Builders of packaging lines need a ready-made palletizing station with a collaborative robot arm to put at the end of their own machines. Their customers, mostly small food and parts packers, still stack cartons by hand, which hurts backs and ties up a person on each shift. The station takes closed cartons one by one from a conveyor behind it and stacks them on two pallets, one on each side, so that one can be changed while the other fills.

It works in packing halls with cardboard dust and the odd splash. Rented floors may not be drilled. People walk up to it without a fence; the line builder can add an area scanner. Some will fit tools of their own. It has to pass through ordinary hall doors, and an operator teaches and starts it at the end away from the conveyor.

| Need | Target or limit |
|---|---|
| Volume | 200 a year |
| Cost to make | at most €25,000 |
| Carton | up to 20 kg; from 200 × 200 mm, 100 mm high |
| Pallets | 1200 × 1000 to 1300 × 1200 mm, long side along the station |
| Finished stack, with pallet | 2.0 m high |
| Rate | 8 cartons a minute |
| Width between the pallets | at most 950 mm |
| Length on the floor | at most 2.1 m |
| Width when shipped / in use | at most 1.5 m / 4.2 m |
| Mass | at most 700 kg |
| Services | 230 V single-phase, 3 kW; air at 5 to 7 bar |
| Protection | IP54 |
| Tool interface | ISO 9409-1 hole pattern, 80 mm circle, six M8 |
| Safety | ISO 10218-1; stop functions PL d, category 3 |
| Air failure | carton held for 3 s |

# The design

**What the farthest carton asks**

The largest pallet, pushed against a stop 320 mm behind the arm's axis, ends 980 mm ahead of it. On the door side it stands 80 mm clear of the base, out of the shoulder housing's way, and ends 1700 mm to the side. The smallest carton in that corner has its middle at 880 and 1600 mm, a radius of 1826 mm. The gripping face hangs 402 mm below the wrist, so from the first layer (250 mm) to the finished stack the wrist works between about 650 and 2400 mm. A shoulder at 1560 mm sits near the middle of that.

The wrist puts the tool 152 mm beyond the forearm and 207 mm to one side. The two links must therefore span 1662 mm level and 908 mm down, or 1894 mm. I make them 965 and 1005 mm, 1970 mm together.

**A fixed column, and six axes**

A lifting column would let the shoulder follow the stack. It would cut the span from 1894 to 1662 mm, only 12 %, for the price of a guide, a screw and another drive. The cost limit decides for a fixed column.

A four-axis arm with levelling rods would save two small drives, but the rods open and close gaps where people put their hands, and it can't tilt a customer's tool. Six plain hinges it is.

The column is 200 × 200 × 6 mm hollow section, 1070 mm long. Under the shoulder's peak of 1500 Nm it bends by M·L/(E·I) = 1.5e6 × 1070 / (210,000 × 28.3e6) = 0.27 mrad, about 0.6 mm at full reach. The cabinet stands round it and carries none of this.

**Standing on an undrilled floor**

The base is welded from hollow sections 120 mm high under a 10 mm deck. Its feet stand 358 mm to each side. With some 460 kg on them (an estimate, without arm and outriggers) the weight holds 460 × 9.81 × 0.358 = 1620 Nm, hardly more than the shoulder's peak. Twice that peak would take about 850 kg of station, so ballast breaks the mass limit.

Two outriggers move the side tipping line out to 1.06 m from the arm's axis. They also continue the stop for the pallets. Each ends in a fork of two 12 mm plates that slides over the end of the rear beam and takes three M12 bolts, with shims for the tubes' tolerances. Without them the station ships 1300 mm wide.

**A cabinet in the gap**

A separate control cabinet would need floor and a cable run. The gap between the pallets is there anyway, so the cabinet is 430 mm wide and 1680 mm long. A partition keeps column, air receiver and valves apart from the switchgear. The operator's end slopes at 39° for the screen and the stop button. Walls are 2 mm steel and doors 1.5 mm, closed on sponge seals.

**One joint in three sizes**

Planetary gears with 3 arc minutes of play would let the tool swing 1.7 mm at 1.9 m. Strain-wave gears have next to none and leave a hollow shaft for the leads. Each joint has a cartridge of gear, crossed roller bearing, frameless motor and brake, and two encoder rings.

With gear efficiency at 0.75:

- J1 and J2: 9 Nm × 160 × 0.75 = 1080 Nm rated, 1500 Nm peak. J2 needs an estimated 940 Nm at 1.88 m and 1067 Nm at full stretch; its gear bears 1096 Nm as a mean. J1 only accelerates, and shares the drive.
- J3: 540 Nm rated, 765 Nm peak, against an estimated 517 Nm with the forearm level. The gear bears 586 Nm.
- J4 to J6: 120 Nm rated, 202 Nm peak. A carton held 200 mm off centre asks 20 × 9.81 × 0.352 = 69 Nm of J4, before the gripper's own weight.

The shoulder's brakes hold 10 Nm × 160 = 1600 Nm, 1.5 times what J2 needs at full stretch. Stronger ones would come close to tipping the station when they set at speed.

**Links and the ports between them**

The upper tube is 156 mm across, the forearm 112 mm, both with 4 mm walls. At their joints' peak torques the plain walls see 21 to 22 MPa and the edges of the screw holes about 65, under the 95 or so that 6061-T6 bears in fatigue, so stiffness and not strength sets the diameter. Between joints and links every connection is a spigot in a socket, clocked by a pin and held by a ring of countersunk screws. At J1, 1500 Nm on a 104 mm radius gives 1.4 kN for each of ten M8 screws.

**Gripping any carton**

Separate suction cups would have to be moved for each carton size. A foam pad of 474 × 130 mm has 39 cells of 26 mm, and in each uncovered cell a ball shuts the air off. At 0.55 bar a cell holds 29 N. The smallest carton covers 15 cells: 438 N, 2.2 times the weight of 20 kg. An ejector in the gripper makes the vacuum, so the hoses along the arm carry only compressed air.

**Leads, hoses and failures**

One 48 V pair and a control cable plug from board to board through the hollow shafts, tied on both sides of each joint so that no twist reaches a plug. That limits the joints to about ±175°. Leaning over backwards with the forearm level would ask 180° of J4 or J5, so those moves have to be planned round it. Air hoses run outside in one conduit, with a long loop round the shoulder.

A stop first brakes the arm, then after 0.4 s cuts both contactors, the gate drivers' supply and the brakes' supply. The air valve latches, so the carton stays. A 20 L receiver feeds the ejector if the air fails: at 3.3 L/s it loses about 0.7 bar in 4 s.

**Making two hundred a year**

The cost limit rules out die casting for the arm. Housings and foot are sand-cast in A356; the housings are milled at their joints, the foot all over. Casings, shields, flanges and collars are turned aluminium; rotor shafts are turned and ground 42CrMo4. Base and column are sawn and laser-cut S235, the cabinet is laser-cut and bent DC01. The seven ABS caps, in four shapes, get injection moulds, and the gripper's body an extrusion die. Gears, motors, bearings, brakes, power supplies, valves and switchgear are bought.

**Assembly and service**

The base is welded and coated, then column and receiver are bolted to the deck. The cabinet shell is lowered over them and screwed down. Valves and switchgear go in by the door openings, then the shell is sealed to deck and pedestal. The arm grows from the foot outward; its leads are threaded last, then the caps close. Gripper, doors and outriggers follow. A joint's cap comes off with its screws and bares the drive board. A gear is reached by parting the joint. Both doors hang on one post, so only one folds right back at a time.

**Check against the brief**

- Carton of 20 kg: not shown at full stretch. On the estimated loads, if held at its middle, J2 has only 1 % to spare there and J3 4 %. Held 200 mm off centre, it can take both past their rated torque. The controller slows the arm near full stretch, but that doesn't lessen the weight. Masses and mean torque over a cycle must be worked out; if they are too high, the drives must grow.
- Smallest carton: 438 N by calculation; leakage through board is to be tested. Twofold safety in motion leaves 20 kg only 438 / 40 − 9.81 = 1.1 m/s² upward, and half of that sideways at a friction of 0.5, so the controller keeps acceleration within that, at a cost in rate.
- Pallets and stack: met in reach; the links span 1894 of their 1970 mm, and the gripping face gets to 2.2 m over the far corner. The shoulder housing swings out to 475 mm from the arm's axis, above 1.43 m, and would run 55 mm into the stack on a pallet set against the base. So on the door side two stops, 120 mm lengths of 80 × 80 × 5 mm hollow section, are welded to the base on both sides of the pallet sensor. They hold the pallet 80 mm off, which leaves 25 mm. With J1 turned past about 140° the same housing would come over the other pallet, so the arm must reach that pallet's front rows by leaning over backwards, which is to be tested. Far rows must be placed first, and patterns are to be tested for clearance.
- Rate: not shown with scanners. At 0.55 m/s² sideways the smallest carton of 20 kg takes at least 2 × √(2.36 / 0.55) = 4.1 s for a quarter turn at 1.5 m, out of 7.5 s for the whole cycle. The rest of the cycle must be worked out, then tested; a stronger grip would shorten it. Missed without scanners: at the safe 250 mm/s a quarter turn at 1.5 m takes 9.4 s. So two come in the box, at a cost, one for each side, because the stacks hide people from a single one. A splitter joins them to the guard socket, with each one's two outputs on poles of their own, and the arm runs fast only while both report their areas clear. The line builder mounts them and checks for blind spots.
- Between the pallets: met, about 920 mm with that clearance. Length: met, 1.85 m with the air regulator.
- Width: met, 1.30 m shipped and 3.77 m in use. Hall doors: open in height, since the arm as drawn stands 2.64 m high and needs a folded pose for the way in.
- Mass: met, about 600 kg by estimate.
- Services: voltage met. Air at 5 bar is to be tested, because the ejector is rated at 5 bar and filter, valves and hoses take some of it. Their losses must be worked out, and the ejector chosen for what is left. The 3 kW are too close to call: the controller plans moves to 2.4 kW, and with 0.2 kW of controls the station draws (2.4 + 0.2) / 0.9 = 2.9 kW at 90 % efficiency, which is to be measured. Under 87 % the moves must be planned lower. Moves planned to 2.7 kW would be faster, but would draw 3.2 kW in short peaks.
- IP54: to be tested.
- Tool hole pattern: met, six M8 on an 80 mm circle.
- Safety: the circuits are laid out for category 3; PL d and ISO 10218-1 need firmware and validation. Freeing someone during a mains failure is missed: brakes can't be opened without power, so whoever is trapped must push against a set brake. A battery must let a held button open one brake at a time, with that joint's motor shorted so that the arm sinks instead of dropping. Its circuit has to be worked out so that it can't open a brake in normal running; how slowly the arm sinks, and whether helpers can lift it off someone, is to be tested.
- Air failure: about 4 s by estimate, to be tested.
- Undrilled floor: met by calculation at the shoulder's peak, but not yet for a power cut at speed. By estimate the weight's middle is some 0.2 m ahead of the arm's axis and 0.6 m from the nearest tipping line, where 460 kg hold 2.7 kNm, 1.8 times the shoulder's peak. Brakes of 15 Nm that set at speed would bring 2400 Nm and leave 1.1 times. J1 tips the station about as hard, since its brake stops a mass some 1.5 m out and 1.6 m up. So both have 10 Nm brakes: 1600 Nm still hold the arm and leave about 1.7 times, but lengthen the stops; one from full speed, where the gear's friction adds to the brake, is to be tested. A power cut sets both brakes at once: some 2.3 kNm together, which leaves 1.2 times before that friction, so this stop has to be calculated first.
- Cost: not costed. The fixed column, shared joint design, sand castings and sheet work serve it.

The model that follows leaves out the scanners and their splitter, which are packed loose, and doesn't have the battery and its circuit yet. Before its release they must be worked out, and the whole station, with its scanners, costed and tested.

design.py (build123d, millimetres) builds the pieces and their assembly, and ends with product, the parts list, where each made piece names the folder of its shop programs. Its other words: bodies: what moves as one, the first standing still; joins: how the copies of a body hold; joints: a tree, each at 0 in the pose drawn; couples: gears, screws, belts and cables; cables: drawn only; order: each copy with the way it comes from, and how far; show: about six seconds of the product at work; carries: the load of its use; yearly: how many are made in a year; spec: the ratings, loads, sizes and flows of such a product; drives: what moves each axis; tools: tool points with their payload. Part 1 of 5:

FILE: design.py
"""Collaborative palletizing station for 20 kg: a six-axis arm with a foam vacuum gripper, on a cabinet and base.

The first axis stands on x = y = 0. The operator's end is +x, and the doors face -y.
"""

import math
from types import SimpleNamespace as Sizes

from build123d import *


# ---------------------------------------------------------------- threads and fits

# The screws of the gears are 12.9, and go 2.5 diameters or more into the castings. All screws in arm, gripper and pedestal are set with thread locker.
PITCH = {3: 0.5, 4: 0.7, 5: 0.8, 6: 1, 8: 1.25, 10: 1.5, 12: 1.75, 16: 2, 20: 2.5}
TAP_DRILL = {3: 2.5, 4: 3.3, 5: 4.2, 6: 5, 8: 6.8, 10: 8.5, 12: 10.2, 16: 14, 20: 17.5}
CLEAR = {3: 3.4, 4: 4.5, 5: 5.5, 6: 6.6, 8: 9, 10: 11, 12: 13.5, 16: 17.5, 20: 22}
COUNTERBORE = {3: 6, 4: 8}
CAP_HEAD = {3: 5.5, 4: 7, 5: 8.5, 6: 10, 8: 13, 10: 16, 12: 18, 16: 24}
HEX_KEY = {3: 2.5, 4: 3, 5: 4, 6: 5, 8: 6, 10: 8, 12: 10, 16: 14}
NUT = {5: (8, 4.7), 6: (10, 5.2), 12: (18, 10.8), 20: (30, 18)}  # across flats, height
SUNK_HEAD = 2.24  # ISO 10642 head, in diameters
PILOT_PLAY = 0.1  # on the diameter of a spigot
CLOSE_PLAY = 0.02  # on the pilots and seats that centre the wave generator and the encoder rings
BOND_GAP = 0.1  # on the diameter of a bonded seat
LINK_GAP = 0.5  # on the diameter of a drawn tube, filled with epoxy
PRESS = 0.04  # on the diameter of a pressed tube, with retaining compound
BEARING_GRIP = 0.01  # k5 journal; retaining compound in the front ring takes the wave generator's thrust
LEAD_IN = 0.5
EDGE_BREAK = 0.4  # on the cut edges that a hand meets

# ---------------------------------------------------------------- base

BASE_REAR, BASE_LENGTH, BASE_WIDTH, DECK_Z, DECK_T, DECK_CORNER = -500, 1732, 840, 230, 10, 10
BASE_FRONT = BASE_REAR + BASE_LENGTH
TUBE, TUBE_WALL, TUBE_CORNER, TUBE_CAP_T = 120, 5, 10, 4
TUBE_Z = DECK_Z - DECK_T - TUBE / 2
BEAM_WIDTH, BEAM_SPAN, BEAM_WALL = 180, 1300, 6
BEAM_X = BASE_REAR + BEAM_WIDTH / 2
PALLET_X = BASE_REAR + BEAM_WIDTH  # the pallets are pushed against this face
RAIL_Y, RAIL_LENGTH = (BASE_WIDTH - TUBE) / 2, BASE_LENGTH - BEAM_WIDTH - TUBE
CROSS_X, CROSS_LENGTH = 90, BASE_WIDTH - 2 * TUBE  # two members under the pedestal
OUTRIGGER_FROM, OUTRIGGER_LENGTH, OUTRIGGER_WALL = 685, 1195, 4
OUTRIGGER_X = PALLET_X - TUBE / 2
LAP_FROM, LAP_LENGTH, LAP_WIDTH, LAP_CORNER, LAP_T, LAP_BOLTS = 465, 370, 100, 10, 12, (490, 550, 610)  # a second plate lies under each joint
SLEEVE_D, SLEEVE_WALL = 20, 3  # the outriggers' bolts pass through the beam in welded sleeves, ground flush
FORK_PLAY, PACKER_LENGTH = 4, 160  # a packer between the outrigger and one lap plate opens each fork so much wider than the beam
SHIM_LENGTH, SHIM_T = 180, 2  # shims fill what play the tubes' tolerances leave; leaves of 0.5 and 1 make up the rest
PAD, PAD_T, FOOT_THREAD, FOOT_D, FOOT_INSET = 90, 20, 20, 130, 62
RAIL_X = PALLET_X + RAIL_LENGTH / 2
SENSOR_Z, SENSOR_THREAD, SENSOR_LEAD, RAIL_WAY, DECK_WAY = 130, 18, 4, 20, 30  # the sensors look at the top boards of an empty pallet
PALLET_STOP, PALLET_STOP_LENGTH, PALLET_STOPS_X = 80, 120, (RAIL_X - 400, RAIL_X + 400)  # on the door side they hold the stack clear of the shoulder housing

# ---------------------------------------------------------------- cabinet

REAR_X, FRONT_X, HALF_WIDTH, TOP_Z, SLOPE_X, SLOPE_ANGLE = -470, 1210, 215, 1340, 810, 39
SHEET, BEND_R, CORNER_R, FRONT_LEG, WALL_FLANGE, ROOF_LIP = 2, 2, 50, 20, 44, 4
SIDE_END = FRONT_X - CORNER_R - FRONT_LEG
WALL_SCREWS_X, WALL_SCREW_Y = (-380, 120, 620, 1080), HALF_WIDTH - 32
PARTITION_X, PARTITION_WAY, WAY_D = 320, (50, 660), 70
DOOR_T, DOOR_R, DOOR_DEPTH, DOOR_GAP, DOOR_BOTTOM, DOOR_TOP = 1.5, 1.5, 18, 4, 292, 1274
REAR_DOOR_X, FRONT_DOOR_X, DOOR_CORNER_X = (-408, 282), (358, 1094), 780
HINGE_Z, HINGE_HEIGHT, HINGE_LEAF, HINGE_T, HINGE_PIN_OUT, HINGE_SCREWS = (360, 783, 1206), 44, 27, 5, 6, (18, 13)
HINGE_PLATE = (20, HINGE_HEIGHT, 5)  # tapped backing plates
LOCK_HOLE, LOCK_FLATS, LOCK_INSET, LOCK_Z, SLANT_LOCK = 22, 20.1, 56, (500, 1050), (960, 1058)
PULL_X, PULL_Z, PULL_CUT = (-314, 1010), 773, (48, 104)
STOP_LIP = 14  # a frame behind each door's opening reaches so far under the door
CUSHION, CUSHION_SQUEEZE = (10, 5), 1.5  # a closed ring of sponge on each frame seals the door and holds its cams tight
ROOT_GAP, CORNER_RELIEF = 0.15, 0.5  # at the corners of a pan each flange stops so far short of the other, for the weld
FOOT_BEAD = (5, 6)  # sealant closes the shell to the deck all round
STOP_DEPTH = DOOR_DEPTH + CUSHION[1] - CUSHION_SQUEEZE
SCREEN, SCREEN_CUT, SCREEN_DOWN, SCREEN_SCREWS = (280, 332), (240, 292), 195, (130, 156)
PANEL_HOLE, BUTTON_DOWN, BUTTON_PITCH = 22.5, 438, 88
LAMP_X, LAMP_BUTTON_X, LAMP_Y = 560, 680, 108
FAN, FAN_CUT, FAN_SCREW, FAN_Z, EXHAUST_AT = 156, 125, 69, 350, (450, 1190)
ISOLATOR_AT, GUARD_SOCKET_AT = (760, 1215), (370, 300)
KEY_NOTCH = (3.2, 24.1)  # IEC 60947-5-1: its width, and the size over hole and notch
BOX, BOX_X, BOX_POST_X, BOX_SOCKET_X = (250, 200, 61.5), -263, 80, -60
REGULATOR_AT, REGULATOR_NECK, BRACKET_WIDTH, BRACKET_T, BRACKET_DROP, BRACKET_SCREWS = (-536, -150, 866), 36, 64, 4, 45, (18, 28)
AIR_INLET_AT, POWER_INLET_AT, EARTH_AT, BULKHEAD_HOLE, CONDUIT_HOLE = (-170, 634), (-170, 436), (-90, 400), 16.5, 25.5
CONDUIT_FROM, CONDUIT_HEADING = (162, -70), 74
STRAP_Y, DOOR_STRAP_Z, SOLE_STRAP_Z, STRAP_INSET, SOLE_STRAP_X = -125, 560, 370, 70, 135  # earth straps of doors and pedestal
SERRATED_T, LUG_T, LUG_LENGTH = 0.7, 1, 20
VALVE_AT, BLOW_VALVE_AT, VALVE_SCREW = (120, 800), (120, 980), 20  # on the partition
RECEIVER = Sizes(at=(-335, 20), r=115, height=580, screws=(95, 115), foot_t=4, port=60)  # on the deck
PLATE, PLATE_AT, PLATE_T, BOSS_LENGTH, BOSS_INSET = (620, 660), (720, 660), 4, 20, 20  # mounting plate
CONTROLLER = Sizes(at=(-140, 210), size=(280, 180, 90))
SUPPLY = Sizes(at=(-140, -210), size=(280, 178, 64))
SHUNT = Sizes(at=(160, -210), size=(200, 150, 60))
CONTROL_SUPPLY = Sizes(at=(160, 185), size=(160, 110, 42))
SAFETY = Sizes(at=(160, 285), size=(160, 60, 80))
RAIL_SCREWS, DIN_RAIL, UNIT_EAR = (-255, 0, 255), 540, 8  # EN 60715 top-hat rail, 35 x 7.5

# ---------------------------------------------------------------- pedestal

COLUMN, COLUMN_WALL, COLUMN_CORNER, COLUMN_WAY, HARNESS_RISE = 200, 6, 12, 60, 10
SOLE, SOLE_T, SOLE_THREAD, SOLE_BOLTS = (400, 340), 15, 10, [(x, y) for x in (-175, 175) for y in (-140, -55, 55, 140)]
CROWN, CROWN_CORNER, CROWN_GAP, CROWN_T, CROWN_STOCK, CROWN_WAY = 276, 6, 2, 24.6, 25, 60
GUSSET, GUSSET_T, GUSSET_LAND = (65, 220), 10, 12
COLUMN_LENGTH = TOP_Z - CROWN_T - DECK_Z - SOLE_T

# ---------------------------------------------------------------- arm

# A port joins two parts of the arm: a spigot in a socket, clocked by a pin in a keyway and held by a ring of countersunk screws.
TEN, SIX = (30, 60, 90, 120, 150, 210, 240, 270, 300, 330), (30, 90, 150, 210, 270, 330)
SHOULDER_PORT = Sizes(outer=121, r=104, bore=90, depth=26, screw=8, length=30, angles=TEN, pin=(6, 12))
UPPER_PORT = Sizes(outer=101, r=90, bore=79, depth=22, screw=6, length=20, angles=TEN, pin=(6, 12))
ELBOW_PORT = Sizes(outer=92, r=81, bore=70, depth=22, screw=6, length=20, angles=TEN, pin=(6, 12))
WRIST_PORT = Sizes(outer=60, r=52, bore=43, depth=16, screw=5, length=16, angles=SIX, pin=(4, 10))
PIN_OUT, KEYWAY_PLAY = 2.5, 0.04
MARK_D, MARK_DEPTH, MARK_IN = 3, 1.5, 4  # a gauge with two pins goes into a hole on each side of a joint's gap to set its zero
PORT_SINK, SINK_DEPTH, JOINT_GAP, CAP_SEAL_T, CAP_DRAFT = 1, 2, 2.1, 2, 1.5
GAP_RING_T, GAP_SPONGE_T = 1, 1.5  # in each joint's gap a sponge ring presses a PTFE ring on the housing

# Shells: z runs from the output end to the cap, and the branch points along +x. Radii throughout.
SHOULDER_SHELL = Sizes(neck=121, long=129, wide=122, corner=70, wall=7, swell=(24, 70), branch_z=128, branch_len=140, branch_r=116, blend=12, saddle=None,
                       port=SHOULDER_PORT, seam=260, hood=None, top=323, cap_round=24, cap_wall=3, boss=(79, 90))
ELBOW_SHELL = Sizes(neck=92, long=109, wide=100, corner=55, wall=6, swell=(20, 75), branch_z=106, branch_len=140, branch_r=95, blend=10, saddle=6,
                    port=UPPER_PORT, seam=216, hood=None, top=266, cap_round=20, cap_wall=3, boss=(68, 73))
TEE_SHELL = Sizes(neck=92, long=98, wide=93, corner=55, wall=5, swell=(26, 66), branch_z=170, branch_len=107, branch_r=87, blend=10, saddle=None,
                  port=ELBOW_PORT, seam=272, hood=None, top=320, cap_round=20, cap_wall=3, boss=(60, 66))
WRIST_SHELL = Sizes(neck=60, long=67, wide=61, corner=36, wall=4, swell=(14, 44), branch_z=74, branch_len=76, branch_r=56, blend=6, saddle=None,
                    port=WRIST_PORT, seam=86, hood=(6, 47), top=184, cap_round=12, cap_wall=2.5, boss=None)
TEE_LIP, FIXTURE_SCREW = 15, 6  # the tee is bolted to the mill by holes in the floor of its socket
BOSS_R, BOSS_HEIGHT, CAP_SCREW, WELL_R, WELL_WALL, WELL_FLOOR, WELL_ROUND, WELL_DRAFT = 7, 18, 4, 4.5, 2.2, 3, 0.8, 1

# Plugs: outside sizes, pins, and the diameter of the lead. Each core of the 48 V pair ends in a round plug of its own, `single` across, plus
# in a pin and minus in a socket. The control cable goes through a hollow shaft first, then one core after the other, all with their plugs on
MAIN_POWER = Sizes(name="Main power plug", size=(24, 10, 30), poles=2, pitch=11, hole=4.5, lead=5.6, single=9)
WRIST_POWER = Sizes(name="Wrist power plug", size=(16, 8, 22), poles=2, pitch=7.2, hole=4.5, lead=3.4, single=6.5)
MAIN_MOTOR = Sizes(name="Main motor plug", size=(35, 10, 30), poles=3, pitch=11, hole=4.5, lead=4.6)
WRIST_MOTOR = Sizes(name="Wrist motor plug", size=(14, 5, 16), poles=3, pitch=3.5, hole=1.9, lead=1.9)  # MR30
DATA_PLUG = Sizes(name="Data plug", size=(8, 5, 10), lead=5)  # DF11
BRAKE_PLUG = Sizes(name="Brake plug", size=(6, 5, 10), lead=2.5)
SENSOR_PLUG = Sizes(name="Thermistor plug", size=(7, 6, 10), lead=2)

# Each drive board lies on a carrier: a plate on legs that takes the bridge's heat to the motor casing, and steadies the output tube.
# Where the plate is thicker than the tube's bearing, a relief lets the ring nut run free
MAIN_CARRIER = Sizes(name="Main", r=73, t=5, legs=(49, 62), leg_width=24, angles=(45, 135, 225, 315), screw=(4, 40), screw_r=54,
                     bore=18.5, relief=1, post=3, post_r=69, tracks=(22.5, 27.5, 29.5, 34), pad=(40, 28), pad_at=(0, -47),
                     anchor=Sizes(lift=15, hub=26, bow=38, lane=89.5, plug=MAIN_POWER))
WRIST_CARRIER = Sizes(name="Wrist", r=45, t=4, legs=(30, 45), leg_width=16, angles=(60, 180, 300), screw=(3, 30), screw_r=34,
                      bore=11.5, relief=0, post=CAP_SCREW, post_r=41, tracks=(15, 19, 21, 25), pad=(18, 9), pad_at=(-26, 8),
                      anchor=Sizes(lift=10, hub=18, bow=60, lane=55, plug=WRIST_POWER))
BOARD_T, BOARD_LIFT, LAND, GAP_PAD_T, HEAD_GAP = 1.6, 3, 7.5, 3.5, 0.8
HEAD_ANGLES = (0, 90)  # a reading head for each of the board's two processors

# A cable anchor stands on two posts over each board. The leads are tied to one of its tabs as they leave the hollow shaft, and to the other
# as they come up the lane from the branch, so no twist or pull reaches a plug. Nylon bushes keep them off both mouths of the shaft
ANCHOR_T, ANCHOR_WIDTH, TAB_HEIGHT, TAB_WAIST, WAIST_Z, TIE = 2, 10, 15, 7, (8, 12), (3.6, 1)
BUSH_WALL, BUSH_LENGTH, BUSH_RIM, LEAD_GAP = 0.7, 8, 2, 0.3

# Drive boards and the places of their plugs. The elbow's board has a fused outlet for the wrists.
# The stator's leads are laid from the side into a notch of the end shield, where they stand in a row at a radius
MAIN_BOARD = Sizes(name="Drive board", carrier=MAIN_CARRIER, r=76, bore_plug=MAIN_POWER, branch_plug=MAIN_POWER, motor_plug=MAIN_MOTOR,
                   notch=Sizes(angle=270, r=53, width=30, row=(-11, 0, 11, -5.5)),
                   bore_power=(8, 46), bore_data=(-42, -4), branch_power=(50, 22), branch_data=(50, -14), motor=(0, -27), sensor=(-24, -23), brake=(-20, 36))
ELBOW_BOARD = Sizes(**{**vars(MAIN_BOARD), "name": "Elbow board", "bore_plug": WRIST_POWER})
WRIST_BOARD = Sizes(name="Wrist board", carrier=WRIST_CARRIER, r=47, bore_plug=WRIST_POWER, branch_plug=WRIST_POWER, motor_plug=WRIST_MOTOR,
                    notch=Sizes(angle=140, r=34, width=16, row=(4.5, 1.5, -1.5, -4.5)),
                    bore_power=(0, 30), bore_data=(-3, -37), branch_power=(30, 14), branch_data=(23, -17), motor=(-26, 16), sensor=(-13, 30), brake=(-21, -24))
NOTCH_BACK, NOTCH_CORNER = 3, 3.5
BEARING_W, SEAL_W, SPRING_ROOM, RETAINER_T, SHIELD_PILOT, ORING_CORD = 7, 4, 1.5, 2, 2, 1.5
SHAFT_STEP, FLAT_DEPTH, TRACK_EASE, ENCODER_HUB, ENCODER_WEB, ENCODER_T, RING_NUT_T, RING_NUT_PITCH = 0.5, 0.8, 0.1, 6, 2, 4, 5, 1


def drive(**given):
    """One size of joint drive, with the heights that follow from its stack, from the output end back."""
    j = Sizes(**given)
    j.ring_z = j.spline_z + j.spline_t
    j.brim_z = j.ring_z + j.ring_t
    j.casing_z = j.brim_z + j.brim_t
    j.seat_z = j.casing_z + j.flange_t
    j.stator_z = j.seat_z + 9
    j.shield_z = j.stator_z + j.stator_t + 4
    j.rear_bearing_z = j.shield_z - SHIELD_PILOT
    j.brake_z = j.shield_z + j.shield_t
    j.rim_z = j.brake_z - SHIELD_PILOT
    j.encoder_z = j.brake_z + j.brake_t + 1
    j.tail_z = j.encoder_z + ENCODER_HUB
    j.track_z = j.tail_z + ENCODER_WEB + 1 + ENCODER_T
    j.plate_z = j.track_z + 1
    j.board_z = j.plate_z + j.board.carrier.t + BOARD_LIFT
    j.nut_z = j.plate_z + j.steady_w
    j.end_z = j.nut_z + RING_NUT_T
    j.cup_z = j.spline_z - j.web
    j.nose_z = j.seat_z - BEARING_W - 3 - SEAL_W
    j.hub_z = j.ring_z + 4
    j.shield_circle = (j.stator_r + j.casing_r) / 2
    j.retainer_circle = j.bearing_r + 5
    j.flange_r = j.gear_r - 0.7
    j.end_r = j.shaft_r - SHAFT_STEP
    return j


# Strain-wave gears of sizes 50, 40 and 25, with frameless motors that are wound for 46 V of back EMF at the top speed. Currents are r.m.s.;
# gear_nm is what the gear bears as a mean load, in starts and stops, and in an emergency stop
SHOULDER = drive(name="Shoulder", shell=SHOULDER_SHELL, port=SHOULDER_PORT, board=MAIN_BOARD, size=50, ratio=160, speed=120, gear_nm=(1096, 1534, 3185),
                 gear_r=107, spline_r=81.5, cup_r=63.5, spline_z=8, spline_t=21, ring_t=31, brim_t=6, flange_t=11, seat_t=20, seat_bore=89,
                 gear_screw=8, screws=12, outer_circle=100, inner_circle=70, outer_length=70, inner_length=55, web=18,
                 shaft_r=22.5, shaft_bore=18.5, bearing="6809", bearing_r=29, race_r=24.7, seal_r=26, nose_r=41,
                 tube_r=16, tube_bore=13, steady="6706", steady_r=15, steady_w=4,
                 rotor_seat=24, rotor_r=42.5, stator_r=70, stator_t=80, casing_r=79, shield_t=14, shield_screw=(4, 25), shield_angles=range(0, 360, 60),
                 brake_r=48, brake_t=24, brake_screw=(4, 35), motor_nm=(9, 12.5), amps=(54, 75), watts=1500, brake_nm=10,
                 grams=Sizes(outer=2300, inner=1500, flexspline=550, spline=900, generator=570, stator=3300, rotor=1100, brake=950))
ELBOW = drive(name="Elbow", shell=ELBOW_SHELL, port=ELBOW_PORT, board=ELBOW_BOARD, size=40, ratio=120, speed=158, gear_nm=(586, 802, 1530),
              gear_r=85, spline_r=66, cup_r=51, spline_z=7, spline_t=17, ring_t=26, brim_t=5, flange_t=9, seat_t=16, seat_bore=70,
              gear_screw=6, screws=12, outer_circle=79, inner_circle=60, outer_length=55, inner_length=55, web=14,
              shaft_r=17.5, shaft_bore=14.5, bearing="6807", bearing_r=23.5, race_r=19.5, seal_r=21, nose_r=35,
              tube_r=13.5, tube_bore=11, steady="6805", steady_r=12.5, steady_w=7,
              rotor_seat=19, rotor_r=34.5, stator_r=57.5, stator_t=60, casing_r=66, shield_t=12, shield_screw=(4, 20), shield_angles=range(0, 360, 60),
              brake_r=48, brake_t=24, brake_screw=(4, 35), motor_nm=(6, 8.5), amps=(36, 51), watts=1000, brake_nm=10,
              grams=Sizes(outer=1220, inner=800, flexspline=290, spline=480, generator=300, stator=1700, rotor=600, brake=800))
WRIST = drive(name="Wrist", shell=WRIST_SHELL, port=WRIST_PORT, board=WRIST_BOARD, size=25, ratio=100, speed=180, gear_nm=(140, 204, 369),
              gear_r=55, spline_r=42.5, cup_r=31.5, spline_z=4, spline_t=10, ring_t=16, brim_t=3, flange_t=6, seat_t=11, seat_bore=46.5,
              gear_screw=4, screws=12, outer_circle=51, inner_circle=38.5, outer_length=35, inner_length=30, web=10,
              shaft_r=12.5, shaft_bore=10, bearing="6805", bearing_r=18.5, race_r=14.4, seal_r=16, nose_r=28,
              tube_r=9, tube_bore=7, steady="6703", steady_r=8.5, steady_w=4,
              rotor_seat=14, rotor_r=21.5, stator_r=38, stator_t=38, casing_r=45, shield_t=9, shield_screw=(3, 16), shield_angles=(0, 120, 240),
              brake_r=29, brake_t=14, brake_screw=(3, 20), motor_nm=(1.6, 2.7), amps=(9, 15), watts=300, brake_nm=1.5,
              grams=Sizes(outer=340, inner=220, flexspline=85, spline=135, generator=90, stator=520, rotor=170, brake=220))
GEAR_EFFICIENCY, CAP_POST, BRAKE_ANGLES, RETAINER_ANGLES = 0.75, 12, (20, 140, 260), (60, 180, 300)

SHOULDER_RISE, UPPER_ARM, FOREARM = 220, 965, 1005
SHOULDER_Z = TOP_Z + SHOULDER_RISE
ELBOW_Z = SHOULDER_Z + UPPER_ARM
UPPER_Y = -(SHOULDER_SHELL.branch_len + JOINT_GAP + SHOULDER_SHELL.branch_z)
FOREARM_Y = UPPER_Y + ELBOW_SHELL.branch_z + JOINT_GAP + TEE_SHELL.branch_len
WRIST_STEP = WRIST_SHELL.branch_z + JOINT_GAP + WRIST_SHELL.branch_len
TOOL_X, TOOL_Y = -FOREARM - WRIST_STEP, FOREARM_Y - WRIST_STEP

FOOT_PLATE, FOOT_CORNER, FOOT_T, FOOT_BOLT, FOOT_DOWEL, DOWEL_D, FOOT_BORE = 256, 12, 25, 106, (108, 78), 10, 100
FOOT_WASHER_T = 3
FOOT_HEIGHT = SHOULDER_RISE - SHOULDER_SHELL.branch_z - JOINT_GAP
UPPER_TUBE_R, FORE_TUBE_R, LINK_WALL, COLLAR_SCREW, COLLAR_ANGLES = 78, 56, 4, 4, (45, 135, 225, 315)
GROOVE_W, GROOVE_DEPTH, GROOVE_OFF = 2, 1, 10  # a groove runs round each collar on both sides of its screws
SHOULDER_COLLAR = Sizes(port=SHOULDER_PORT, rim=121, flare=42, r=87, length=85, tube_r=UPPER_TUBE_R, seat=35, screw_z=68)
UPPER_COLLAR = Sizes(port=UPPER_PORT, rim=101, flare=41, r=87, length=85, tube_r=UPPER_TUBE_R, seat=35, screw_z=68)
ELBOW_COLLAR = Sizes(port=ELBOW_PORT, rim=90, flare=46, r=63, length=100, tube_r=FORE_TUBE_R, seat=50, screw_z=83)
WRIST_COLLAR = Sizes(port=WRIST_PORT, rim=63, flare=0, r=63, length=48, tube_r=FORE_TUBE_R, seat=6, screw_z=31)
UPPER_TUBE_LENGTH = UPPER_ARM - SHOULDER_SHELL.branch_len - ELBOW_SHELL.branch_len - SHOULDER_COLLAR.seat - UPPER_COLLAR.seat
FORE_TUBE_LENGTH = FOREARM - TEE_SHELL.branch_z - WRIST_SHELL.branch_len - ELBOW_COLLAR.seat - WRIST_COLLAR.seat
UPPER_CLAMPS_Z, FORE_CLAMPS_X, BAND_WIDTH, CONDUIT_D = (1815, 2278), (-318, -866), 28, 24
UPPER_CONDUIT_R, FORE_CONDUIT_R = 130, 90

# ---------------------------------------------------------------- tool

# The tool face is ISO 9409-1-80-6-M8.
TOOL_LENGTH, TOOL_STEP, TOOL_FACE_R, TOOL_FLOOR, TOOL_CIRCLE, TOOL_RECESS, TOOL_DOWEL = 80, 18, 56, 22, 40, (50, 6), 8
TOOL_SOCKET_Z, TOOL_SOCKET_THREAD = 38, 12
DISC_R, DISC_T, DISC_PILOT, STEM_R, STEM_LENGTH, STEM_CIRCLE, STEM_RECESS = 51, 14, 4, 25, 164, 15, 2
STRAP_DOWN, STRAP_ANGLE, STRAP_SLANT, STRAP_R = 66, 235, 45, STEM_R + CONDUIT_D / 2 + 5
MOUNT, MOUNT_T, MOUNT_SCREW_X = (110, 126), 8, 40
GRIP_LENGTH, GRIP_WIDTH, GRIP_HEIGHT, GRIP_ROOF, GRIP_FLOOR, GRIP_SIDE, SLOT_Y = 450, 130, 38, 4, 9, 13, 52
COVER_T, COVER_HEIGHT, COVER_ROUND, COVER_SCREW_Y, COVER_SCREW_Z = 12, 40, 6, 58.5, (-14, -32)
SLOT_LIP, SLOT_DEPTH, SLOT_NUT_T, GASKET_T, GASKET_FITTED = 2, 9, 6, 1, 0.8
VALVE_PLATE_T, VALVE_SCREWS_X, FOAM_T, FOAM_CELL = 3, (-190, -95, 0, 95, 190), 20, 26
VALVE_PLATE_Z = -GRIP_HEIGHT - GASKET_FITTED - VALVE_PLATE_T
CELLS = [(34 * column, 36 * row) for column in range(-6, 7) for row in (-1, 0, 1)]
BALL_D, CELL_D, CELL_DEPTH, SEAT_D = 5, 7, 5.5, 3
AIR_PORT_X, BLOW_PORT_X, SIDE_PORT_Z, AIR_TURN, BLOW_TURN = 152, 115, -19, 155, 120
SWITCH_X, SWITCH_TURN = 60, 225  # on the far side
EJECTOR_X, EJECTOR_HALF, EJECTOR_SCREWS = (135, 220), 39, [(145, -27), (210, -27)]
SILENCER_AT, SILENCER_R, SILENCER_HEIGHT, EXHAUST_BORE, EXHAUST_HOLE = (185, 12), 32, 16, 20, 27
EXHAUST_THREAD, EXHAUST_PITCH = 26.44, 1.814  # G3/4

# ================================================================ features

UP, DOWN = (Align.CENTER, Align.CENTER, Align.MIN), (Align.CENTER, Align.CENTER, Align.MAX)
CUT = Mode.SUBTRACT
X, Y, Z = Vector(1, 0, 0), Vector(0, 1, 0), Vector(0, 0, 1)


def frame(origin, z, x):
    return Location(Plane(Vector(origin), x_dir=x, z_dir=z))


def polar(r, angle):
    return r * math.cos(math.radians(angle)), r * math.sin(math.radians(angle))


def evenly(count, start=0):
    return [start + 360 * k / count for k in range(count)]


def on_circle(r, angles, z, way=1):
    """Places on a bolt circle, facing up (1) or down (-1)."""
    return [frame((*polar(r, a), z), way * Z, X) for a in angles]


def round_about(r, angles, z):
    """Places round a barrel, facing outward."""
    return [frame((*polar(r, a), z), Vector(*polar(1, a)), Z) for a in angles]


def corners(x, y):
    return [(x, y), (-x, y), (-x, -y), (x, -y)]


def rod(r, z0, z1, mode=Mode.ADD, at=(0, 0)):
    with Locations((*at, z0)):
        Cylinder(r, z1 - z0, align=UP, mode=mode)


def block(x0, x1, y0, y1, z0, z1, mode=Mode.ADD):
    with Locations((x0, y0, z0)):
        Box(x1 - x0, y1 - y0, z1 - z0, align=Align.MIN, mode=mode)


def hexagon(flats, z0, z1, mode=Mode.ADD):
    with BuildSketch(Plane.XY.offset(z0)) as outline:
        RegularPolygon(flats / 2, 6, major_radius=False)
    extrude(outline.sketch, z1 - z0, mode=mode)


def drilled(places, d, depth, above=0):
    with Locations(*[at * Pos(0, 0, above) for at in places]):
        Cylinder(d / 2, depth + above, align=DOWN, mode=CUT)


def tapped(places, d, depth):
    """Blind threads, drilled three pitches deeper."""
    drilled(places, d, depth)
    drilled(places, TAP_DRILL[d], depth + 3 * PITCH[d])


def countersunk(places, d, depth, above=0):
    """Holes for ISO 10642 screws whose heads end at the places."""
    head, hole = SUNK_HEAD * d / 2, CLEAR[d] / 2
    drilled(places, CLEAR[d], depth)
    with Locations(*[at * Pos(0, 0, above) for at in places]):
        Cone(hole, head + above, head + above - hole, align=DOWN, mode=CUT)


def chamfered(points):
    """An outline of (u, v) or (u, v, chamfer) corners, as plain corners."""
    out = []
    for before, here, after in zip(points[-1:] + points[:-1], points, points[1:] + points[:1]):
        corner = Vector(*here[:2])
        ends = [corner + (Vector(*p[:2]) - corner).normalized() * here[2] for p in (before, after)] if len(here) > 2 else [corner]
        out += [(p.X, p.Y) for p in ends]
    return out


def outline(points, plane=Plane.XY):
    with BuildSketch(plane) as sketch:
        with BuildLine():
            Polyline(chamfered(points), close=True)
        make_face()
    return sketch.sketch


def turned(profile, mode=Mode.ADD):
    """A profile of (radius, z) corners, revolved."""
    revolve(outline(profile, Plane.XZ), Axis.Z, mode=mode)


def ring(r0, r1, z0, z1, mode=Mode.ADD):
    turned([(r, z, 0.3) for r, z in ((r0, z0), (r1, z0), (r1, z1), (r0, z1))], mode)


def shifted(points, by, closed=True):
    """Straight edges moved to their left."""
    p = [Vector(*q) for q in points]
    normals = [Z.cross(b - a).normalized() for a, b in zip(p, p[1:] + p[:1] if closed else p[1:])]
    pairs = zip(normals[-1:] + normals[:-1], normals) if closed else zip(normals[:1] + normals, normals + normals[-1:])
    moved = [q + (m + n) * (by / (1 + m.dot(n))) for q, (m, n) in zip(p, pairs)]
    return [(q.X, q.Y) for q in moved]


def bent_section(points, t, r, plane):
    """Sheet that lies to the left of a line, with inside radius r at each corner."""
    inner = shifted(points, t, closed=False)
    with BuildSketch(plane) as section:
        with BuildLine():
            Polyline(*points, *inner[::-1], close=True)
        make_face()
        for k in range(1, len(points) - 1):
            a, b, c = (Vector(*q) for q in points[k - 1:k + 2])
            left = (b - a).cross(c - b).Z > 0
            for corner, radius in ((inner[k], r if left else r + t), (points[k], r + t if left else r)):
                fillet(section.vertices().sort_by_distance((*corner, 0))[0], radius)
    return section.sketch


def flange(a, b, side, leg, t, r):
    """A square flange along the edge a to b of a sheet's inner face. Seen from `side`, the sheet lies to the left."""
    a, b = Vector(a), Vector(b)
    along = (b - a).normalized()
    with BuildSketch(Plane(a, x_dir=along.cross(side), z_dir=-along)) as section:
        with BuildLine():
            RadiusArc((0, -t), (r + t, r), -(r + t))
            Polyline((r + t, r), (r + t, leg - t), (r, leg - t), (r, r))
            RadiusArc((r, r), (0, 0), r)
            Line((0, 0), (0, -t))
        make_face()
    extrude(section.sketch, (b - a).length, dir=along)


def pan_corners(points, t, r):
    """Each corner of a pan: its angle, and its place, with x pointing outward."""
    inner = [Vector(*p) for p in shifted(points, r + t)]
    ways = [(b - a).normalized() for a, b in zip(inner, inner[1:] + inner[:1])]
    return [(a.get_angle(b), frame(p, Z, a - b)) for p, a, b in zip(inner, ways[-1:] + ways, ways)]


def corner_reach(angle, r):
    return r * math.tan(math.radians(angle / 2)) - ROOT_GAP


def corner_ears(at, angle, t, r, depth, mode=Mode.ADD):
    """Above their bends, two flanges run on until their inner edges all but meet."""
    for side in (-1, 1):
        with Locations(at * Rot(0, 0, side * angle / 2)):
            block(r, r + t, *sorted((0, -side * corner_reach(angle, r))), r + t + CORNER_RELIEF, depth, mode)


def pan(points, t, r, depth):
    """A sheet on z = 0 with a flange turned up along each edge of its outline."""
    inner = shifted(points, r + t)
    extrude(outline(inner), t, dir=Z)
    for a, b in zip(inner, inner[1:] + inner[:1]):
        flange((*a, t), (*b, t), Z, depth, t, r)
    for angle, at in pan_corners(points, t, r):
        corner_ears(at, angle, t, r, depth)


def windows(places, size, depth, corner=3):
    """Rectangular cut-outs with round corners."""
    with BuildSketch(*[Plane(at) for at in places]) as cut:
        RectangleRounded(*size, corner)
    extrude(cut.sketch, -depth, mode=CUT)


# ================================================================ arm: housings and caps


def oval(s, z, inset=0):
    """A shell's outline under its cap: a circle with two flat cheeks, all corners blended."""
    with BuildSketch(Plane.XY.offset(z)) as section:
        Circle(s.long - inset)
        Rectangle(3 * s.long, 2 * (s.wide - inset), mode=Mode.INTERSECT)
        fillet([v for v in section.vertices() if abs(v.Y) > 1], s.corner - inset)
    return section.sketch


def rim_height(s, x):
    """The seam is level; on the wrists it climbs over the branch."""
    return s.seam + (max(x - s.hood[0], 0) * math.tan(math.radians(s.hood[1])) if s.hood else 0)


def beyond_seam(s, lift=0, reach=400):
    """Everything on the cap's side of the seam."""
    xs = (-reach / 2, s.hood[0], reach / 2) if s.hood else (-reach / 2, reach / 2)
    edge = [(x, rim_height(s, x) + lift) for x in xs]
    with BuildPart() as part:
        extrude(outline([*edge, (xs[-1], 2 * reach), (xs[0], 2 * reach)], Plane.XZ), reach / 2, both=True)
    return part.part


def barrel(s, inset=0, past=20):
    """Round at the output end, swelling to the oval of the cap."""
    neck, full, top = s.neck - inset, s.long + 0.5 - inset, rim_height(s, s.long) + past
    with BuildPart() as part:
        with BuildSketch(Plane.XZ):
            with BuildLine():
                Polyline((neck, s.swell[0]), (neck, -past), (0, -past), (0, top), (full, top), (full, s.swell[1]))
                waist = ((neck + full) / 2, sum(s.swell) / 2)
                TangentArc((neck, s.swell[0]), waist, tangent=(0, 1))
                TangentArc((full, s.swell[1]), waist, tangent=(0, -1))
            make_face()
        revolve(axis=Axis.Z)
        extrude(oval(s, -past, inset), top + past, mode=Mode.INTERSECT)
    return part.part


def branch_frame(s, x=None):
    """On the branch's axis and facing out of it, at its mouth unless x is given."""
    return frame((s.branch_len if x is None else x, 0, s.branch_z), X, -Z)


def branch_radius(s, x):
    return s.branch_r + (s.port.outer - s.branch_r) * x / s.branch_len


def port_screws(port, r=None):
    """A port's screws, for a socket whose mouth faces up at z = 0."""
    return round_about(port.outer - PORT_SINK if r is None else r, port.angles, -port.depth / 2)


def keyway_depth(port):
    return (port.depth + port.pin[0]) / 2 + 1


def keyway(port, at):
    with BuildSketch(Plane(at)) as slot:
        with Locations((port.r, 0)):
            SlotCenterToCenter(2 * PIN_OUT, port.pin[0] + KEYWAY_PLAY)
    extrude(slot.sketch, -keyway_depth(port), mode=CUT)


def socket_mark(port, at, angle=0):
    return [at * p for p in round_about(port.outer, [angle], -MARK_IN)]


def housing_marks(s):
    return round_about(s.neck, [180], MARK_IN) + socket_mark(s.port, branch_frame(s))


def socket(port, at):
    """Bores a port's socket, its keyway and its screw holes."""
    with Locations(at):
        rod(port.r, -port.depth, 0, CUT)
        Cone(port.r, port.r + LEAD_IN, LEAD_IN, align=DOWN, mode=CUT)
    keyway(port, at)
    countersunk([at * p for p in port_screws(port)], port.screw, port.outer - port.r + 1, above=SINK_DEPTH + 1)


def spigot_threads(port, z):
    """The tapped holes of a spigot that points down from z."""
    return [Pos(0, 0, z) * p for p in port_screws(port, port.r)]


def spigot_pin(port, z):
    """Where the pin leaves a spigot that points down from z."""
    return round_about(port.r, [0], z - port.depth / 2)


def spigot_holes(port, z):
    wall = port.r - port.bore + 0.5
    drilled(spigot_threads(port, z), port.screw, wall)
    drilled(spigot_pin(port, z), port.pin[0], wall)


def housing_body(s, stock=0):
    """The outside of a T housing, with stock on its three ends."""
    with BuildPart() as part:
        add(barrel(s))
        with Locations(branch_frame(s, 0)):
            Cone(s.branch_r, branch_radius(s, s.branch_len + 20), s.branch_len + 20, align=UP)
        fillet(part.edges(Select.NEW), s.blend)
        split(bisect_by=Plane.XY.offset(-stock), keep=Keep.TOP)
        split(bisect_by=Plane.YZ.offset(s.branch_len + stock), keep=Keep.BOTTOM)
        add(beyond_seam(s, stock), mode=CUT)
    return part.part


def throat(s, j=None):
    return j.seat_bore if j else s.port.r - TEE_LIP


def housing_room(s, j=None, stock=0):
    """The cored room behind the gear's seat, or behind the socket of the plain tee."""
    floor = j.seat_z + j.seat_t if j else s.port.depth + 4
    mouth = s.branch_len - s.port.depth - 2
    with BuildPart() as motor_room:
        add(barrel(s, s.wall))
        split(bisect_by=Plane.XY.offset(floor))
        fillet(motor_room.faces().sort_by(Axis.Z)[0].edges(), 3)
    with BuildPart() as part:
        with Locations(branch_frame(s, 0)):
            Cone(s.branch_r - s.wall, branch_radius(s, mouth) - s.wall, mouth, align=UP)
        if j:
            rod(j.gear_r + s.wall - 1, 0, floor, CUT)
        add(motor_room.part)
        if s.saddle:  # rounds the ridge between the two rooms, which would be too thick for the walls to feed
            fillet(part.edges(Select.NEW).filter_by(GeomType.BSPLINE).sort_by(Axis.Z)[-1], s.saddle)
        with Locations(branch_frame(s, mouth)):
            rod(s.port.r - 3, 0, s.port.depth + 3 + stock)
        if j:
            rod(j.gear_r + 3, 0, floor, CUT)
        rod(throat(s, j), -1 - stock, floor + 1)
        if s.boss:  # bosses for the cap's screws
            with Locations(*[(x, y, s.seam - BOSS_HEIGHT) for x, y in corners(*s.boss)]):
                Cylinder(BOSS_R, BOSS_HEIGHT + 30, align=UP, mode=CUT)
    return part.part


def cap_threads(s):
    return [Pos(x, y, s.seam) for x, y in corners(*s.boss)]


def gear_screws(j, z, way):
    return on_circle(j.outer_circle, evenly(j.screws, 180 / j.screws), z, way)


def make_housing(j):
    s = j.shell
    with BuildPart() as part:
        add(housing_body(s))
        add(housing_room(s, j), mode=CUT)
        turned([(0, 0), (j.gear_r + LEAD_IN, 0), (j.gear_r, LEAD_IN), (j.gear_r, j.seat_z), (0, j.seat_z)], CUT)
        drilled(gear_screws(j, j.seat_z, -1), j.gear_screw, j.seat_t + 0.1)
        socket(s.port, branch_frame(s))
        drilled(housing_marks(s), MARK_D, MARK_DEPTH, above=1)
        if s.boss:
            tapped(cap_threads(s), CAP_SCREW, 11)
    return part.part


TEE_MOUTH = frame((0, 0, 0), -Z, X)
TEE_HOLES = on_circle(ELBOW_PORT.r - TEE_LIP / 2, evenly(4, 45), ELBOW_PORT.depth, -1)
TEE_MARK = socket_mark(ELBOW_PORT, branch_frame(TEE_SHELL), 285)


def make_elbow_tee():
    s = TEE_SHELL
    with BuildPart() as part:
        add(housing_body(s))
        add(housing_room(s), mode=CUT)
        socket(s.port, branch_frame(s))
        socket(s.port, TEE_MOUTH)
        drilled(TEE_HOLES, CLEAR[FIXTURE_SCREW], 5)
        drilled(TEE_MARK, MARK_D, MARK_DEPTH, above=1)
        tapped(cap_threads(s), CAP_SCREW, 11)
    return part.part


def cap_body(s, inset=0):
    """A drafted oval cup with a round edge; it starts a little below the seam."""
    with BuildPart() as part:
        extrude(oval(s, s.seam - 2, inset), s.top - inset - s.seam + 2, taper=CAP_DRAFT)
        fillet(part.faces().sort_by(Axis.Z)[-1].edges(), s.cap_round - inset)
    return part.part


def cap_seats(s):
    """Where the cap is screwed down: on the housing's bosses, or on the short posts of a wrist's carrier."""
    if s.boss:
        return cap_threads(s)
    return board_posts(WRIST_CARRIER, anchor_z(WRIST) + ANCHOR_T + CAP_POST)


def cap_wells(s, grow=0):
    """The screw wells; grown by a wall, the columns round them."""
    r, floor = WELL_R + grow, 0 if grow else WELL_FLOOR
    height = s.top + 1 - cap_seats(s)[0].position.Z - floor
    with BuildPart() as part:
        with Locations(*[at * Pos(0, 0, floor) for at in cap_seats(s)]):
            Cone(r, r + height * math.tan(math.radians(WELL_DRAFT)), height, align=UP)
        if not grow:
            fillet(part.edges().group_by(Axis.Z)[0], WELL_ROUND)
    return part.part


def cap_room(s):
    """The inside of a cap. The columns are blended into wall and roof with half the wall."""
    with BuildPart() as part:
        add(cap_body(s, s.cap_wall))
        if s.boss:  # each column runs out into its corner
            with BuildSketch(Plane.XY.offset(s.seam - 2)):
                with Locations(*[Pos(x, y) * Rot(0, 0, math.degrees(math.atan2(y, x))) for x, y in corners(*s.boss)]):
                    SlotCenterPoint((2 * WELL_R, 0), (0, 0), 2 * (WELL_R + WELL_WALL))
            extrude(amount=s.top - s.seam + 2, taper=-WELL_DRAFT, mode=CUT)
        else:
            add(cap_wells(s, WELL_WALL), mode=CUT)
        above = s.seam if s.boss else s.top - 2 * s.cap_wall
        fillet([edge for edge in part.edges(Select.NEW) if edge.center().Z > above], s.cap_wall / 2)
    return part.part


def make_cap(s):
    with BuildPart() as part:
        add(cap_body(s))
        add(beyond_seam(s, CAP_SEAL_T), mode=Mode.INTERSECT)
        add(cap_room(s), mode=CUT)
        if s.boss:  # the columns stand on the bosses, and set the seal's squeeze
            with Locations(*cap_seats(s)):
                Cylinder(WELL_R + 1, CAP_SEAL_T, align=UP)
        add(cap_wells(s), mode=CUT)
        drilled([at * Pos(0, 0, WELL_FLOOR) for at in cap_seats(s)], CLEAR[CAP_SCREW], WELL_FLOOR)
    return part.part


def make_cap_seal(s):
    with BuildPart() as part:
        extrude(oval(s, s.seam - 1, 0.5), 100, dir=Z)
        extrude(oval(s, s.seam - 1, 3.5), 100, dir=Z, mode=CUT)
        add(beyond_seam(s), mode=Mode.INTERSECT)
        add(beyond_seam(s, CAP_SEAL_T), mode=CUT)
    return part.part


# ================================================================ arm: the drives' own pieces


def brim_recess(j):
    """The ground recess in the flexspline's brim, on which the motor is centred."""
    return oring_r(j) - 3


def casing_profile(j):
    seat, pilot, pilot_z = j.seat_z - BEARING_W, brim_recess(j) - CLOSE_PLAY / 2, j.casing_z - min(SHIELD_PILOT, j.brim_t / 2)
    return [(j.seal_r, j.nose_z, LEAD_IN), (j.nose_r, j.nose_z, LEAD_IN), (j.nose_r, pilot_z), (pilot, pilot_z, 0.3), (pilot, j.casing_z),
            (j.gear_r - PILOT_PLAY / 2, j.casing_z, LEAD_IN), (j.gear_r - PILOT_PLAY / 2, j.seat_z, LEAD_IN), (j.casing_r, j.seat_z), (j.casing_r, j.shield_z, LEAD_IN),
            (j.stator_r, j.shield_z, LEAD_IN), (j.stator_r, j.stator_z), (j.stator_r - 2, j.stator_z), (j.stator_r - 2, j.seat_z),
            (j.bearing_r, j.seat_z, LEAD_IN), (j.bearing_r, seat), (j.bearing_r - 2, seat), (j.bearing_r - 2, seat - 1),
            (j.shaft_r + 1, seat - 1), (j.shaft_r + 1, j.nose_z + SEAL_W), (j.seal_r, j.nose_z + SEAL_W)]


def shield_screws(j, z):
    return on_circle(j.shield_circle, j.shield_angles, z)


def retainer_screws(j, z):
    return on_circle(j.retainer_circle, RETAINER_ANGLES, z)


def brake_screws(j, z):
    return on_circle(j.brake_r - j.brake_screw[0], BRAKE_ANGLES, z)


def board_posts(c, z):
    return on_circle(c.post_r, c.angles, z)


def carrier_screws(c, z):
    return on_circle(c.screw_r, c.angles, z)


def pins(plug, at):
    return [(at[0] + (k - (plug.poles - 1) / 2) * plug.pitch, at[1]) for k in range(plug.poles)]


def stator_leads(b):
    """The three phases and the thermistor's pair: the plug, and the place on it."""
    return [(b.motor_plug, pin) for pin in pins(b.motor_plug, b.motor)] + [(SENSOR_PLUG, b.sensor)]


def in_line(pin, r):
    """The place at a radius that lies in line with a pin, on its side of the board."""
    return pin[0], math.copysign(math.sqrt(r ** 2 - pin[0] ** 2), pin[1])


def lead_notch(j):
    """The notch in the end shield: its frame, with x toward the rim, and where it begins."""
    notch = j.board.notch
    return Rot(0, 0, notch.angle), notch.r - NOTCH_BACK


def spline_screws(j, z):
    return on_circle(j.inner_circle, evenly(j.screws), z, -1)


def shield_thread(j):
    return j.shield_screw[1] - (j.rim_z - j.shield_z) + 2


def make_motor_casing(j):
    with BuildPart() as part:
        turned(casing_profile(j))
        drilled(gear_screws(j, j.casing_z, -1), CLEAR[j.gear_screw], j.flange_t)
        tapped(shield_screws(j, j.shield_z), j.shield_screw[0], shield_thread(j))
        tapped(retainer_screws(j, j.seat_z), 3, 7.5)
    return part.part


def shield_profile(j):
    lip = j.rear_bearing_z + BEARING_W + SPRING_ROOM
    pilot, step = j.stator_r - CLOSE_PLAY / 2, j.board.carrier.legs[0] - CLOSE_PLAY / 2
    return [(j.bearing_r, j.rear_bearing_z, LEAD_IN), (pilot, j.rear_bearing_z, LEAD_IN), (pilot, j.shield_z), (j.casing_r, j.shield_z, LEAD_IN),
            (j.casing_r, j.rim_z, LEAD_IN), (step, j.rim_z), (step, j.brake_z, 0.3), (j.shaft_r + 2, j.brake_z, LEAD_IN), (j.shaft_r + 2, lip), (j.bearing_r, lip)]


def make_end_shield(j):
    c = j.board.carrier
    with BuildPart() as part:
        turned(shield_profile(j))
        drilled(shield_screws(j, j.rim_z), CLEAR[j.shield_screw[0]], j.shield_t)
        drilled(brake_screws(j, j.brake_z), j.brake_screw[0], j.shield_t + SHIELD_PILOT)
        drilled(carrier_screws(c, j.rim_z), c.screw[0], j.shield_t)
        turn, back = lead_notch(j)
        windows([turn * Pos(back + j.casing_r / 2, 0, j.brake_z)], (j.casing_r, j.board.notch.width), j.shield_t + SHIELD_PILOT, NOTCH_CORNER)
    return part.part


def shaft_ends(j, stock=0):
    """The ground lengths. In front the wave generator's seat, the seal's track and a bearing seat; behind, a bearing seat and the tail."""
    end, track, journal = j.end_r + stock, j.shaft_r - TRACK_EASE / 2 + stock, j.shaft_r + BEARING_GRIP / 2 + stock
    front_seat, rear_seat = j.seat_z - BEARING_W, j.rear_bearing_z + BEARING_W
    return ([(end, j.spline_z + 1), (end, j.hub_z), (track, j.hub_z + 1), (track, front_seat - 1), (journal, front_seat), (journal, j.seat_z)],
            [(journal, j.rear_bearing_z), (journal, rear_seat), (end, rear_seat + 1), (end, j.tail_z)])


def shaft_profile(j, stock=0):
    (nose, *front), (*rear, tail) = shaft_ends(j, stock)
    seat, collar = j.rotor_seat - BOND_GAP / 2, j.stator_z + 4
    return [(j.shaft_bore, nose[1], 0.3), (*nose, 0.3 + stock), *front, (j.rotor_seat, j.seat_z), (j.rotor_seat, collar - 3), (j.rotor_seat + 2, collar - 3),
            (j.rotor_seat + 2, collar), (seat, collar), (seat, j.rear_bearing_z, 0.3), *rear, (*tail, 0.3 + stock), (j.shaft_bore, j.tail_z, 0.3)]

def shaft_flats(j):
    """Flats drive the wave generator in front, and the brake disc and encoder ring behind."""
    return (j.spline_z + 1, j.hub_z), (j.brake_z + j.brake_t / 2, j.tail_z)


def make_rotor_shaft(j):
    with BuildPart() as part:
        turned(shaft_profile(j))
        for z0, z1 in shaft_flats(j):
            block(j.end_r - FLAT_DEPTH, j.shaft_r + 1, -j.shaft_r, j.shaft_r, z0, z1, CUT)
    return part.part


def make_bearing_retainer(j):
    with BuildPart() as part:
        with BuildSketch(Plane.XY.offset(j.seat_z)):
            Circle(j.retainer_circle + 4.5)
            Circle(j.bearing_r - 1.5, mode=CUT)
        extrude(amount=RETAINER_T)
        drilled(retainer_screws(j, j.seat_z + RETAINER_T), CLEAR[3], RETAINER_T)
    return part.part


def output_flange_profile(j):
    p, seat = j.port, j.tube_r - 0.5
    end, spigot, rim, recess = -JOINT_GAP - p.depth + 1, p.r - PILOT_PLAY / 2, j.spline_z + 2, j.spline_r + PILOT_PLAY / 2
    return [(seat, j.cup_z, LEAD_IN), (p.bore, j.cup_z), (p.bore, end, LEAD_IN), (spigot, end, 1), (spigot, -JOINT_GAP), (j.flange_r, -JOINT_GAP, 0.3),
            (j.flange_r, rim, LEAD_IN), (recess, rim, LEAD_IN), (recess, j.spline_z), (seat, j.spline_z, 0.2)]


def make_output_flange(j):
    with BuildPart() as part:
        turned(output_flange_profile(j))
        drilled(spline_screws(j, j.cup_z), CLEAR[j.gear_screw], j.web)
        spigot_holes(j.port, -JOINT_GAP)
    return part.part


def output_tube_profile(j):
    front, rear, shoulder = j.tube_r - 0.5 + PRESS / 2, j.steady_r - CLOSE_PLAY / 2, j.track_z - ENCODER_T
    return [(j.tube_bore, j.cup_z, LEAD_IN), (front, j.cup_z, 0.3), (front, j.spline_z), (j.tube_r, j.spline_z), (j.tube_r, shoulder),
            (rear, shoulder), (rear, j.end_z, LEAD_IN), (j.tube_bore, j.end_z, 0.3)]


def make_output_tube(j):
    with BuildPart() as part:
        turned(output_tube_profile(j))
    return part.part


def carrier_heights(j):
    """From the carrier's feet: the underside of its plate, the top, and the lands under the board."""
    under = j.plate_z - j.rim_z
    return under, under + j.board.carrier.t, j.board_z - j.rim_z


def carrier_profile(j):
    c, (under, top, land) = j.board.carrier, carrier_heights(j)
    rim = [(c.legs[1], under), (c.r, under, LEAD_IN)] if c.legs[1] < c.r else []
    relief = [(c.bore + c.relief, top), (c.bore + c.relief, top - c.relief)] if c.relief else []
    return [(c.bore, under, 0.3), (c.legs[0], under), (c.legs[0], 0, 0.3), (c.legs[1], 0, LEAD_IN), *rim, (c.r, land, 0.3),
            (c.r - LAND, land), (c.r - LAND, top), *relief, (c.bore, top - c.relief, 0.3)]


def carrier_seat(c):
    """The height of the heads of the carrier's screws, which go two diameters into the end shield."""
    return c.screw[1] - 2 * c.screw[0]


def head_window(c):
    """The middle and the size of the window for a reading head."""
    return (c.tracks[0] + c.tracks[-1]) / 2, (c.tracks[-1] - c.tracks[0] + 3.5, 15)


def make_carrier(j):
    c, (under, top, land) = j.board.carrier, carrier_heights(j)
    middle, window = head_window(c)
    with BuildPart() as part:
        turned(carrier_profile(j))
        for z0, z1, width in ((0, under, c.leg_width), (top, land, LAND)):
            with BuildSketch(Plane.XY.offset(z0)) as between:
                Circle(c.r + 1)
                with PolarLocations(0, len(c.angles), c.angles[0]):
                    Rectangle(c.r + 2, width, align=(Align.MIN, Align.CENTER), mode=CUT)
            extrude(between.sketch, z1 - z0, mode=CUT)
        windows([Rot(0, 0, angle) * Pos(middle, 0, top) for angle in HEAD_ANGLES], window, c.t, 2.5)
        drilled(carrier_screws(c, top), CLEAR[c.screw[0]], top)
        drilled(carrier_screws(c, top), COUNTERBORE[c.screw[0]], top - carrier_seat(c))
        if c.legs[1] < c.post_r:
            drilled(board_posts(c, land), c.post, land - under)
        else:
            tapped(board_posts(c, land), c.post, 8)
    return part.part


def anchor_z(j):
    return j.board_z + BOARD_T + j.board.carrier.anchor.lift


def anchor_posts(c, z):
    return on_circle(c.post_r, (c.angles[0], c.angles[-1]), z)


def tab_faces(c):
    """The x of the faces that the leads are tied to: over the hollow shaft, and beside the lane."""
    lead = c.anchor.plug.lead
    return lead + LEAD_GAP, c.anchor.lane - max(lead, DATA_PLUG.lead) / 2


def make_cable_anchor(c):
    (inner, outer), hub, bow, half, bend = tab_faces(c), c.anchor.hub, c.anchor.bow, ANCHOR_WIDTH / 2, 2 * ANCHOR_T
    with BuildPart() as part:
        with BuildSketch():
            with BuildLine(mode=Mode.PRIVATE):
                middle = CenterArc((0, 0), hub, -bow, 2 * bow)
            SlotArc(middle, ANCHOR_WIDTH)
            for side in (-1, 1):  # an arm to each post
                root, post = Vector(polar(hub, side * bow)), Vector(polar(c.post_r, side * c.angles[0]))
                SlotCenterPoint((root + post) / 2, post, ANCHOR_WIDTH)
            with Locations((inner + bend, 0)):
                Rectangle(outer - inner - 2 * bend, ANCHOR_WIDTH, align=(Align.MIN, Align.CENTER))
        extrude(amount=ANCHOR_T)
        for x, way in ((inner + bend, -1), (outer - bend, 1)):
            flange((x, -way * half, ANCHOR_T), (x, way * half, ANCHOR_T), Z, TAB_HEIGHT, ANCHOR_T, ANCHOR_T)
        for side in (-1, 1):  # the tie lies in a waist
            block(inner, outer, *sorted((side * TAB_WAIST / 2, side * half)), *WAIST_Z, CUT)
        drilled(anchor_posts(c, ANCHOR_T), CLEAR[c.post], ANCHOR_T)
    return part.part


def bore_lanes(plug):
    """How the plus (1) and minus (-1) cores and the control cable (0) lie in a hollow shaft."""
    half = plug.lead / 2 + LEAD_GAP
    return {1: (half, half), -1: (-half, half), 0: (0, -DATA_PLUG.lead / 2 - 0.5)}


def branch_lanes(plug):
    """How they lie side by side in the lane."""
    return {1: 0, -1: plug.lead + 2 * LEAD_GAP, 0: -(plug.lead + DATA_PLUG.lead) / 2 - LEAD_GAP}


def lead_of(plug, pole):
    return plug.lead if pole else DATA_PLUG.lead


def gap_washer(j, z, t):
    with BuildSketch(Plane.XY.offset(z)) as washer:
        Circle(j.shell.neck - 0.5)
        Circle(j.flange_r + 0.3, mode=CUT)
    extrude(washer.sketch, t)


def make_gap_ring(j):
    with BuildPart() as part:
        gap_washer(j, -GAP_RING_T - 0.05, GAP_RING_T)
    return part.part


def make_gap_sponge(j):
    with BuildPart() as part:
        gap_washer(j, -JOINT_GAP, GAP_SPONGE_T)
    return part.part


def board_hole(b):
    return b.carrier.bore + 1


def make_board(b):
    with BuildPart() as part:
        with BuildSketch():
            Circle(b.r)
            Circle(board_hole(b), mode=CUT)
        extrude(amount=BOARD_T)
        drilled(board_posts(b.carrier, BOARD_T), CLEAR[b.carrier.post] - 0.2, BOARD_T)
        for plug, at in ((b.bore_plug, b.bore_power), (b.branch_plug, b.branch_power), (b.motor_plug, b.motor)):
            drilled([Pos(*pin, BOARD_T) for pin in pins(plug, at)], plug.hole, BOARD_T)
    return part.part


# ================================================================ arm: foot, collars and tubes

FOOT_MOUTH = Pos(0, 0, FOOT_HEIGHT)
FOOT_DOWELS = [FOOT_DOWEL, (-FOOT_DOWEL[0], -FOOT_DOWEL[1])]


def make_arm_foot():
    with BuildPart() as part:
        with BuildSketch():
            RectangleRounded(FOOT_PLATE, FOOT_PLATE, FOOT_CORNER)
        extrude(amount=FOOT_T)
        chamfer(part.edges().filter_by(Plane.XY), EDGE_BREAK)
        rod(SHOULDER_PORT.outer, FOOT_T, FOOT_HEIGHT)
        chamfer(part.edges().sort_by(Axis.Z)[-1], EDGE_BREAK)
        rod(FOOT_BORE, 0, FOOT_HEIGHT, CUT)
        socket(SHOULDER_PORT, FOOT_MOUTH)
        drilled(socket_mark(SHOULDER_PORT, FOOT_MOUTH), MARK_D, MARK_DEPTH)
        drilled([Pos(x, y, FOOT_T) for x, y in corners(FOOT_BOLT, FOOT_BOLT)], CLEAR[16], FOOT_T)
        drilled([Pos(x, y, FOOT_T) for x, y in FOOT_DOWELS], DOWEL_D + 0.05, FOOT_T)
    return part.part


def collar_profile(c):
    p, bore = c.port, c.tube_r + LINK_GAP / 2
    end, spigot = 1 - p.depth, p.r - PILOT_PLAY / 2
    throat = min(c.tube_r - LINK_WALL - 1, p.bore)
    flare = [(c.rim, 6), (c.r + 3, c.flare), (c.r + 3, c.flare + 5), (c.r, c.flare + 8)] if c.flare else []
    inside = [(throat, c.seat - 8), (p.bore, 0)] if throat < p.bore else []
    return [(p.bore, end, LEAD_IN), (spigot, end, 1), (spigot, 0), (c.rim, 0, 1), *flare, (c.r, c.length, 2),
            (bore, c.length, LEAD_IN), (bore, c.seat), (throat, c.seat), *inside]


def collar_screws(c):
    return round_about(c.r - PORT_SINK, COLLAR_ANGLES, c.screw_z)


def collar_grooves(c):
    return [c.screw_z + side * GROOVE_OFF - GROOVE_W / 2 for side in (-1, 1)]
